Laboratories dry moisture-sensitive samples, and store them dry, in desiccators that are often pumped down and left for days. They need a glass lid for the common DN 150 vacuum desiccator base. Users must see the samples without opening it, and one person must be able to put it on and take it off.

The base ends in a plain, ground, flat ring with no groove or locating edge. Worn bases may touch a lid only near the ring's outer edge. A stopcock with a standard ground cone connects the lid to the pump. Users sometimes force that cone in, and push a stuck lid sideways by its highest point.

The lid meets water, ethanol, acetone and bleach, and is sometimes autoclaved empty, with the stopcock out, then cooled slowly. It is stored on low shelves.

The maker is a laboratory glassworks. Its rigid tools cannot collapse to free an undercut inside the glass, and it has few skilled glassblowers.

| Item | Target or limit |
|---|---|
| Volume | 5,000 a year |
| Base | DN 150, ISO 13130; ring 172 mm inside, 215 mm outside |
| Lid's outside diameter | 217 mm at most |
| Stopcock cone | NS 24/29, ISO 383: 24.0 mm at the large end, 29 mm long, taper 1 in 10 on diameter |
| Gas passage | 21 mm or wider throughout |
| Pressure | Full vacuum inside, 1 bar outside, for days, on any such base |
| Cone forced in | 200 N |
| Sideways push at the top | 100 N |
| Opening once vented | 50 N at most, by hand |
| Lifting | One hand, with slippery fingers |
| Height | 95 mm at most |
| Mass | 0.8 kg at most |
| Autoclave | 121 °C, unloaded |

## Design

**What the vacuum asks of the glass**

At 1 bar the air presses the lid onto the base with 0.1013 × π/4 × 172² = 2,350 N over the bore alone. No latch is needed, and nobody can pull the lid off before venting. The difficulty is tension in the glass. Annealed glass bears about 6 MPa for long periods, so I use that as the limit for the vacuum, the forced cone and the sideways push. The worst vacuum case is a base that touches only the outer edge of the lid.

**1. A shallow dome**

- A flat disc is the simplest shape. Supported at the 172 mm bore, its tension is about 1.2 × 0.1 × 86² / t². Staying under 6 MPa takes 12.2 mm of glass, and a 215 mm disc of that thickness weighs about 1.0 kg. It fails the mass limit.
- A hemisphere springing from the bore rises 86 mm inside. The socket and its throat add 35 mm, making 121 mm against a limit of 95 mm.
- A spherical cap of 115 mm outside radius brings the whole lid to 85 mm. Its membrane stress is compression: 0.1 × 115 / (2 × 4.5) = 1.3 MPa.

A flatter cap would save height but push harder on its foot. At the 86 mm radius, the 115 mm cap pushes outward with about 3.8 N/mm, and a 200 mm cap with 9.0 N/mm. The flange outside the bore has about 200 mm² of section, so the first gives 3.8 × 86 / 200 = 1.6 MPa of hoop tension and the second 3.9 MPa, before any bending.

**2. Borosilicate glass 3.3**

Soda-lime glass is also clear and resists the solvents, but it expands nearly three times as much. A skin 20 K colder than the glass behind it sees about 16 MPa in soda-lime and 5 MPa in borosilicate. With autoclaving in the brief, that decides it. Cooling must still be slow.

**3. Thick at the foot, thinner above**

The dome is 4.5 mm thick. A sideways push on the neck bends the dome around it, with an estimated 5.2 MPa when 100 N acts at the bead's mid-height. That stress rises roughly with the inverse square of the wall, so 4 mm would give about 6.6 MPa.

The foot bends most when only the flange's outer edge bears. There a cove of 20 mm radius and an inside wall sloping at 15 degrees thicken the glass to about 8 mm. Per millimetre of width, this resists bending (8 / 4.5)² = 3.2 times as well as the dome wall. Making the whole dome 8 mm thick would add about 150 g and exceed the mass limit.

The flange is 10 mm thick. Inside corners are rounded: 6 mm at the sealing face, 20 mm at the foot and 5 mm at the throat. Outside, the neck runs into the dome with 5 mm and the dome into the flange with 3 mm.

**4. A plain ground face and grease**

An O-ring in the lid would avoid greasing the flange. But a groove 4 mm deep leaves 6 mm of the flange's 10 mm, which cuts its bending strength there to (6 / 10)² = 36%, and puts two notches in the glass.

I choose a plain face, sealed by a film of vacuum grease. It is flat from 172 to 211 mm diameter, a land 19.5 mm wide. Set 5 mm off centre, it still overlaps the base by 14.5 mm at the narrowest place. Nothing stands below the plane, so the lid slides on and off sideways.

The land covers 11,700 mm². At an estimated grease shear of 0.001 N/mm², sliding takes 12 N. Vacuum presses the film thin, so I allow 2.5 times that to start: 30 N.

**5. A socket on the axis**

The socket stands at the centre, so the whole lid is round and can be pressed and ground about one axis. The ground cone is 24.0 mm at the mouth, 21.1 mm at the small end and 29 mm long. Below it the throat stays at 21.1 mm and then flares into the dome, so the stopcock stops by wedging and never lands on a ledge. A 0.6 mm lead-in protects the mouth.

The neck wall is 3.5 mm. With friction of 0.1, a 200 N push wedges with 200 / (0.05 + 0.1) = 1,333 N around the socket. Spread over its ground area that is 0.65 MPa, and gives about 2.5 MPa of hoop tension at the bore.

**6. A bead to lift by**

A plain neck would depend on finger friction. A bead 36.5 mm across and 9.5 mm high stands out 3.2 mm a side over the neck, so the lid hangs on the fingers. It also thickens the glass just below the mouth to more than 6 mm, where a cone would start a split. Its edges are rounded by 2.5 mm above and 2 mm below.

**7. Pressed in one piece**

The alternative is a pressed dome with a bought socket tube sealed on by a glassblower. Even ten minutes each would take over 800 skilled hours a year, so the neck is formed with the dome. Pressing asks for these shapes:

- The room under the dome widens all the way to the flange, so a solid plunger withdraws.
- The rim and the outside of the foot have 5 degrees of draft.
- The mould seam, 0.3 mm high, runs round the rim from 3 to 5 mm above the sealing face, where it cannot hold the joint open.
- The bead is an undercut, so the neck mould splits.

**Making the lid**

1. Press a gob between mould, plunger and ring. Form the neck in the split mould around a tapered pin.
2. Anneal at about 560 °C and cool slowly. All hot work is then finished.
3. From above, core-drill the web between pin and plunger to 18 mm diameter. From below, size the chipped ledge to 20.2 mm diameter, which leaves 0.45 mm a side for grinding.
4. Grind and lap the flange, removing about 0.3 mm, to 0.01 mm flatness and Ra 0.8. This face is the datum.
5. Grind the socket square to it with a tapered diamond tool, whose straight 21.1 mm tip finishes the throat.
6. Wash, then check with a plug gauge, surface plate, polarised light and a vacuum test. Pack with the ground faces covered and the instructions in the box.

**Bought parts and assembly**

The lid has no bought parts and the factory assembles nothing. The user:

1. greases the flange and sets the lid on the loaded base, about 50 mm off centre;
2. slides it shut and turns it until the film looks clear all round;
3. greases the stopcock, seats it with a twist and connects the hose;
4. closes the guard round the desiccator, and only then pumps.

To open, the user vents fully, takes the guard away, pushes the lid sideways by its rim and lifts it by the neck.

**Check against the brief**

| Target | Verdict |
|---|---|
| 5,000 a year | Not shown: pressing avoids the glassblowing, but the hours to drill, grind and lap 5,000 lids have to be worked out |
| Base DN 150 | Met: flat land from 172 to 211 mm |
| Outside 217 mm at most | Met: 215 mm over the seam |
| Cone NS 24/29 | Met: 24.0 mm, 29 mm long, 1 in 10 |
| Passage 21 mm | Met: 21.1 mm at the narrowest |
| Full vacuum on any base | To be tested: estimated 5.7 MPa with only the outer edge bearing, against 6 MPa; whether the grease stays tight for days isn't shown either, and needs a trial on a worn base with the lid 5 mm off centre |
| Cone forced with 200 N | To be tested: 2.5 MPa in the neck if it bears evenly; the bending of the dome under the thrust is not in that figure, and must be calculated before release |
| Sideways push of 100 N | To be tested: estimated 5.2 MPa at the bead's mid-height, about 5.7 MPa at the upper end of its side, against 6 MPa |
| Opening, 50 N | To be tested: estimated 30 N |
| One-hand lift | To be tested: 3.2 mm ledge |
| Height 95 mm | Met: 85 mm |
| Mass 0.8 kg | Met: 0.70 kg |
| Autoclave at 121 °C | To be tested, with slow cooling |

**Weak spots that remain**

- The margin on a dished base is thin, and a scratch near the flange can start an implosion. Scratched lids must be withdrawn from vacuum use, but a scratch is easily missed. The instructions packed with each lid therefore call for a clear guard made for vacuum desiccators, round the whole desiccator and with the stopcock within reach, from before pumping until the air is back in. The laboratory supplies the guard, as it does the base and the stopcock, because its height depends on the base. Nothing on the lid stops a user from pumping without it. So this hazard stays open: the foot must be made thicker, within the 0.1 kg still free, and the buyer must be asked whether every laboratory will have and use such a guard.
- Nothing centres the lid on the base; the user does it by eye.
- The socket's half angle of 2.9 degrees is below the friction angle, so the stopcock stays wedged until twisted and pulled.
- Only about 0.4 mm of the bead's underside is flat between its radii. Fingers should manage, but a joint clip needs a trial.

design.py (build123d, millimetres) builds the pieces and their assembly, and ends with product, the parts list, where each made piece names the folder of its shop programs. Its other words: bodies: what moves as one, the first standing still; order: each copy with the way it comes from, and how far; part_of: the larger machine; yearly: how many are made in a year; spec: the ratings, loads, sizes and flows of such a product; tolerances: datums, sizes and fits that matter, by piece.

FILE: design.py
"""Vacuum desiccator lid DN 150 with an NS 24/29 socket: one piece of pressed borosilicate glass."""

from math import cos, pi, radians, sin, sqrt, tan

from build123d import *


HEIGHT = 85
DRAFT = 5  # degrees, on the rim and the dome's foot

# Flange: lies on the ground flange of a DN 150 base, ISO 13130
FLANGE_D = 215
FLANGE_T = 10
LAND_OD = 211
LAND_ID = 172  # the ground sealing face is flat from here outward, with no groove
FLATNESS = 0.01  # of the sealing face
SEAM_Z = 4  # the mould's seam: a faint ridge at the rim's widest line
SEAM_W = 2
SEAM_H = 0.3
HEEL_R = 5  # from the sealing face up to the seam
RIM_R = 3
LIP_R = 6  # from the sealing face into the dome

# Dome
CROWN_R = 115
CROWN_Z = 55  # top of the sphere
WALL = 4.5
FOOT_D = 172
FOOT_R = 3
KNUCKLE_R = 10

# Inside the foot the wall thickens, so that full vacuum may bear on the sealing face's outer edge alone
COVE_D = 152  # where the foot's inside meets the dome's
COVE_R = 20
COVE_DRAFT = 15  # degrees

# Socket: takes a cone NS 24/29, ISO 383
SOCKET_D = 24
SOCKET_L = 29
TAPER = 1 / 10  # on the diameter
LEAD_IN = 0.6
THROAT_R = 5  # from the socket's small end into the dome

# Neck and bead
NECK_WALL = 3.5
NECK_R = 5
BEAD_D = 36.5
BEAD_H = 9.5
BEAD_TOP_R = 2.5
BEAD_UNDER_R = 2
BEAD_ROOT_R = 0.8

LEAN = tan(radians(DRAFT))
BEAD_Z = HEIGHT - BEAD_H
MOUTH_Z = HEIGHT - LEAD_IN
SMALL_END_Z = MOUTH_Z - SOCKET_L


def socket_r(z):
    """Radius of the ground cone at height z."""
    return (SOCKET_D - TAPER * (MOUTH_Z - z)) / 2


def on_sphere(radius, r):
    """The point (r, z) on a sphere about the crown's centre."""
    return r, CROWN_Z - CROWN_R + sqrt(radius**2 - r**2)


def corner(sketch, point):
    """The sketch's corner at that point."""
    return sketch.vertices().sort_by_distance(point)[0]


def make_lid():
    under_seam, over_seam = [(FLANGE_D / 2 - SEAM_H, SEAM_Z + side * SEAM_W / 2) for side in (-1, 1)]
    rim = (over_seam[0] - LEAN * (FLANGE_T - over_seam[1]), FLANGE_T)
    knuckle = on_sphere(CROWN_R, FOOT_D / 2)
    foot = (FOOT_D / 2 + LEAN * (knuckle[1] - FLANGE_T), FLANGE_T)
    neck_root = on_sphere(CROWN_R, socket_r(CROWN_Z) + NECK_WALL)
    bead_root = (socket_r(BEAD_Z) + NECK_WALL, BEAD_Z)
    lip = (LAND_ID / 2 - LIP_R * tan(radians(90 - COVE_DRAFT) / 2), 0)
    cove = on_sphere(CROWN_R - WALL, COVE_D / 2)
    small_end = (socket_r(SMALL_END_Z), SMALL_END_Z)
    throat = on_sphere(CROWN_R - WALL, small_end[0])

    with BuildPart() as lid:
        # Flange, dome and neck
        with BuildSketch(Plane.XZ) as outside:
            with BuildLine():
                Polyline(neck_root, bead_root, (0, BEAD_Z), (0, 0), (LAND_OD / 2, 0))
                RadiusArc((LAND_OD / 2, 0), under_seam, -HEEL_R)
                ThreePointArc(under_seam, (FLANGE_D / 2, SEAM_Z), over_seam)
                Polyline(over_seam, rim, foot, knuckle)
                RadiusArc(knuckle, neck_root, -CROWN_R)
            make_face()
            fillet(corner(outside, rim), RIM_R)
            fillet(corner(outside, foot), FOOT_R)
            fillet(corner(outside, knuckle), KNUCKLE_R)
            fillet(corner(outside, neck_root), NECK_R)
        revolve(axis=Axis.Z)

        # Bead
        with Locations((0, 0, BEAD_Z + BEAD_H / 2)):
            Cylinder(BEAD_D / 2, BEAD_H)
        under, top = lid.edges().filter_by(Plane.XY).group_by(Axis.Z)[-2:]
        root, edge = under.sort_by(SortBy.RADIUS)
        fillet(top, BEAD_TOP_R)
        fillet(edge, BEAD_UNDER_R)
        fillet(root, BEAD_ROOT_R)

        # Room under the dome, throat and socket
        with BuildSketch(Plane.XZ) as inside:
            with BuildLine():
                Polyline(throat, small_end, (SOCKET_D / 2, MOUTH_Z), (SOCKET_D / 2 + LEAD_IN, HEIGHT), (0, HEIGHT),
                         (0, -WALL), (LAND_OD / 2, -WALL), (LAND_OD / 2, 0), lip, cove)
                RadiusArc(cove, throat, WALL - CROWN_R)
            make_face()
            fillet(corner(inside, lip), LIP_R)
            fillet(corner(inside, cove), COVE_R)
            fillet(corner(inside, throat), THROAT_R)
        revolve(axis=Axis.Z, mode=Mode.SUBTRACT)
    return lid.part


if __name__ == "__main__":
    assembly = Compound(children=[
        Location((0, 0, 0)) * make_lid(),  # Lid-1
    ])

# Handling. The base, the stopcock and the grease are other ware
BASE, STOPCOCK = "desiccator base DN 150", "stopcock with NS 24/29 cone"
GRAMS = 698
RANGE_C = [-20, 140]  # an estimate; vented, and warmed or cooled slowly
GREASE_SHEAR = 0.001  # N/mm2, an estimate for vacuum grease
FRICTION = 0.1  # an estimate for a greased ground joint
SEAT = 20  # N, the hand's push on the stopcock
FORCED = 200  # N, a cone forced in
STOPCOCK_WEIGHT = 0.7  # N, an estimate
TAP_TORQUE = 100  # N mm, an estimate for a PTFE spindle; twice that off its seat
ATMOSPHERE = 0.1013  # N/mm2
LIFT = 170  # to above the base's flange
SLIDE = 50  # the base carries the lid until it is 61 off centre
OVERLAP = [(0, 1), (10, 0.67), (20, 0.35), (40, 0.16), (SLIDE, 0.13)]  # offset, and the share of the two lands in contact
BREAKAWAY = 2.5  # an estimate: times the drag, once vacuum has pressed the film thin
PEEL = 10  # N, an estimate: tilts the slid lid out of the grease that still holds it

LAND_R = (LAND_ID + LAND_OD) / 4
SOCKET_Z = MOUTH_Z - SOCKET_L / 2
SOCKET_R = socket_r(SOCKET_Z)
WEIGHT = round(GRAMS * 9.81 / 1000, 1)
CARRIED = round(WEIGHT + STOPCOCK_WEIGHT, 1)
DRAG = round(GREASE_SHEAR * pi / 4 * (LAND_OD**2 - LAND_ID**2))
SLIDING = [[offset, round(DRAG * share, 1)] for offset, share in OVERLAP]
WEDGE = 1 / (TAPER / 2 + FRICTION)  # force on the socket's wall for each newton along it
BURST = FORCED * WEDGE
OUTWARD = [(round(cos(radians(angle)), 3), round(sin(radians(angle)), 3)) for angle in range(0, 360, 45)]
TWIST = round(SEAT * WEDGE * FRICTION * SOCKET_R)
PULL = round((SEAT + ATMOSPHERE * pi / 4 * SOCKET_D**2) * WEDGE * (FRICTION - TAPER / 2))  # after full vacuum

ON_LAND = [LAND_R, 0, 0]
ON_NECK = [socket_r(BEAD_Z - BEAD_H) + NECK_WALL, 0, BEAD_Z - BEAD_H]
ON_BEAD = [BEAD_D / 2, 0, BEAD_Z + BEAD_H / 2]
ON_RIM = [FLANGE_D / 2 - SEAM_H, 0, SEAM_Z + SEAM_W / 2]  # a push only, clear of the base's flange
ON_STOPCOCK = [SOCKET_D / 2, 0, HEIGHT + 10]  # its body above the cone
ON_KNOB = [0, 0, HEIGHT + 75]


def act(name, mate, grip, at, hold, by, curve):
    """One hand moves what it grips from the curve's start to its end, while the other holds."""
    return {"act": name, "mate": mate, "from": curve[0][0], "to": curve[-1][0], "grip": grip, "at": at, "hold": hold,
            "by": by, "curve": curve, "source": "worked"}


def lid_act(name, at, by, curve):
    """The lid moves on the base, which is held."""
    return act(name, BASE, "Lid-1", at, BASE, by, curve)


def cone_act(name, curve):
    """The stopcock moves in the lid, which is held by its neck."""
    return act(name, STOPCOCK, STOPCOCK, ON_STOPCOCK, "Lid-1", ["grease", "taper"], curve)


product = {
    "name": "Glass vacuum desiccator lid DN 150",
    "yearly": 5000,  # an estimate
    # Clear all over, though the socket and the sealing face are ground matt
    "pieces": {"Lid": {"folder": "lid", "material": "borosilicate glass 3.3", "finish": "clear"}},
    "bodies": {"lid": ["Lid-1"]},
    "order": [{"put": ["Lid-1"]}],
    "part_of": "vacuum desiccator",
    # The sealing face is the datum, and lies between two planes that are FLATNESS apart
    "tolerances": {"Lid": {"datums": [ON_LAND], "features": [{"at": ON_LAND, "place": FLATNESS / 2, "ra": 0.8}]}},
    "spec": {
        "size": [FLANGE_D, FLANGE_D, HEIGHT],
        "grams": GRAMS,
        "mates": [["Lid-1", "NS 24/29 socket"]],
        "wetted": ["Lid-1"],  # by vapour and in washing; it does not touch the sample
        "meets": ["water", "ethanol", "acetone", "bleach", "autoclave"],
        "range_c": RANGE_C,
        "celsius": RANGE_C,
        "bar": -1,  # full vacuum
        "loads": [
            {"in": "Lid-1", "bar": -1},  # one bar from outside, once base and stopcock close the room
            {"on": "Lid-1", "newtons": FORCED, "way": [0, 0, -1], "at": [SOCKET_R, 0, SOCKET_Z]},  # a forced cone's thrust
            *[{"on": "Lid-1", "newtons": round(BURST / len(OUTWARD)), "way": [x, y, 0], "at": [x * SOCKET_R, y * SOCKET_R, SOCKET_Z]}
              for x, y in OUTWARD],  # and its wedging: an even pressure, in shares that act together
            {"on": "Lid-1", "newtons": 100, "way": [-1, 0, 0], "at": ON_BEAD},  # a stuck lid pushed by its bead
        ],
        "flows": [{"of": "air", "in": [0, 0, SEAM_Z], "out": [0, 0, MOUTH_Z], "bore": 21}],
        "acts": [
            lid_act("lift the lid onto the base, off centre", ON_NECK, ["weight"], [[0, WEIGHT], [LIFT, WEIGHT]]),
            lid_act("slide the lid shut", ON_NECK, ["grease"], SLIDING[::-1]),
            lid_act("turn the lid to spread the grease", ON_BEAD, ["grease"], [[0, 0], [3, DRAG * LAND_R], [90, DRAG * LAND_R]]),
            cone_act("ground joint, seat the stopcock", [[SOCKET_L, -STOPCOCK_WEIGHT], [2, 0.5], [0.5, 4], [0, SEAT]]),
            cone_act("twist the stopcock in its grease", [[0, 0], [3, TWIST], [90, TWIST]]),
            # Vacuum locks the lid with 2.4 kN or more: it slides only once the air is back in
            act("turn the stopcock's knob to vent, until the hiss ends", STOPCOCK, "stopcock's knob", ON_KNOB, STOPCOCK,
                ["spindle friction"], [[0, 0], [3, 2 * TAP_TORQUE], [30, TAP_TORQUE], [360, TAP_TORQUE]]),
            lid_act("push the vented lid open", ON_RIM, ["grease"], [[0, 0], [1, BREAKAWAY * DRAG], *SLIDING[1:]]),
            lid_act("lift the lid off, tilting it out of the grease", ON_NECK, ["weight", "grease"],
                    [[0, 0], [0.5, CARRIED + PEEL], [3, CARRIED], [LIFT, CARRIED]]),
            cone_act("ground joint, pull the stopcock", [[0, 0], [0.1, PULL], [0.5, 5], [2, 1], [SOCKET_L, STOPCOCK_WEIGHT]]),
        ],
    },
}
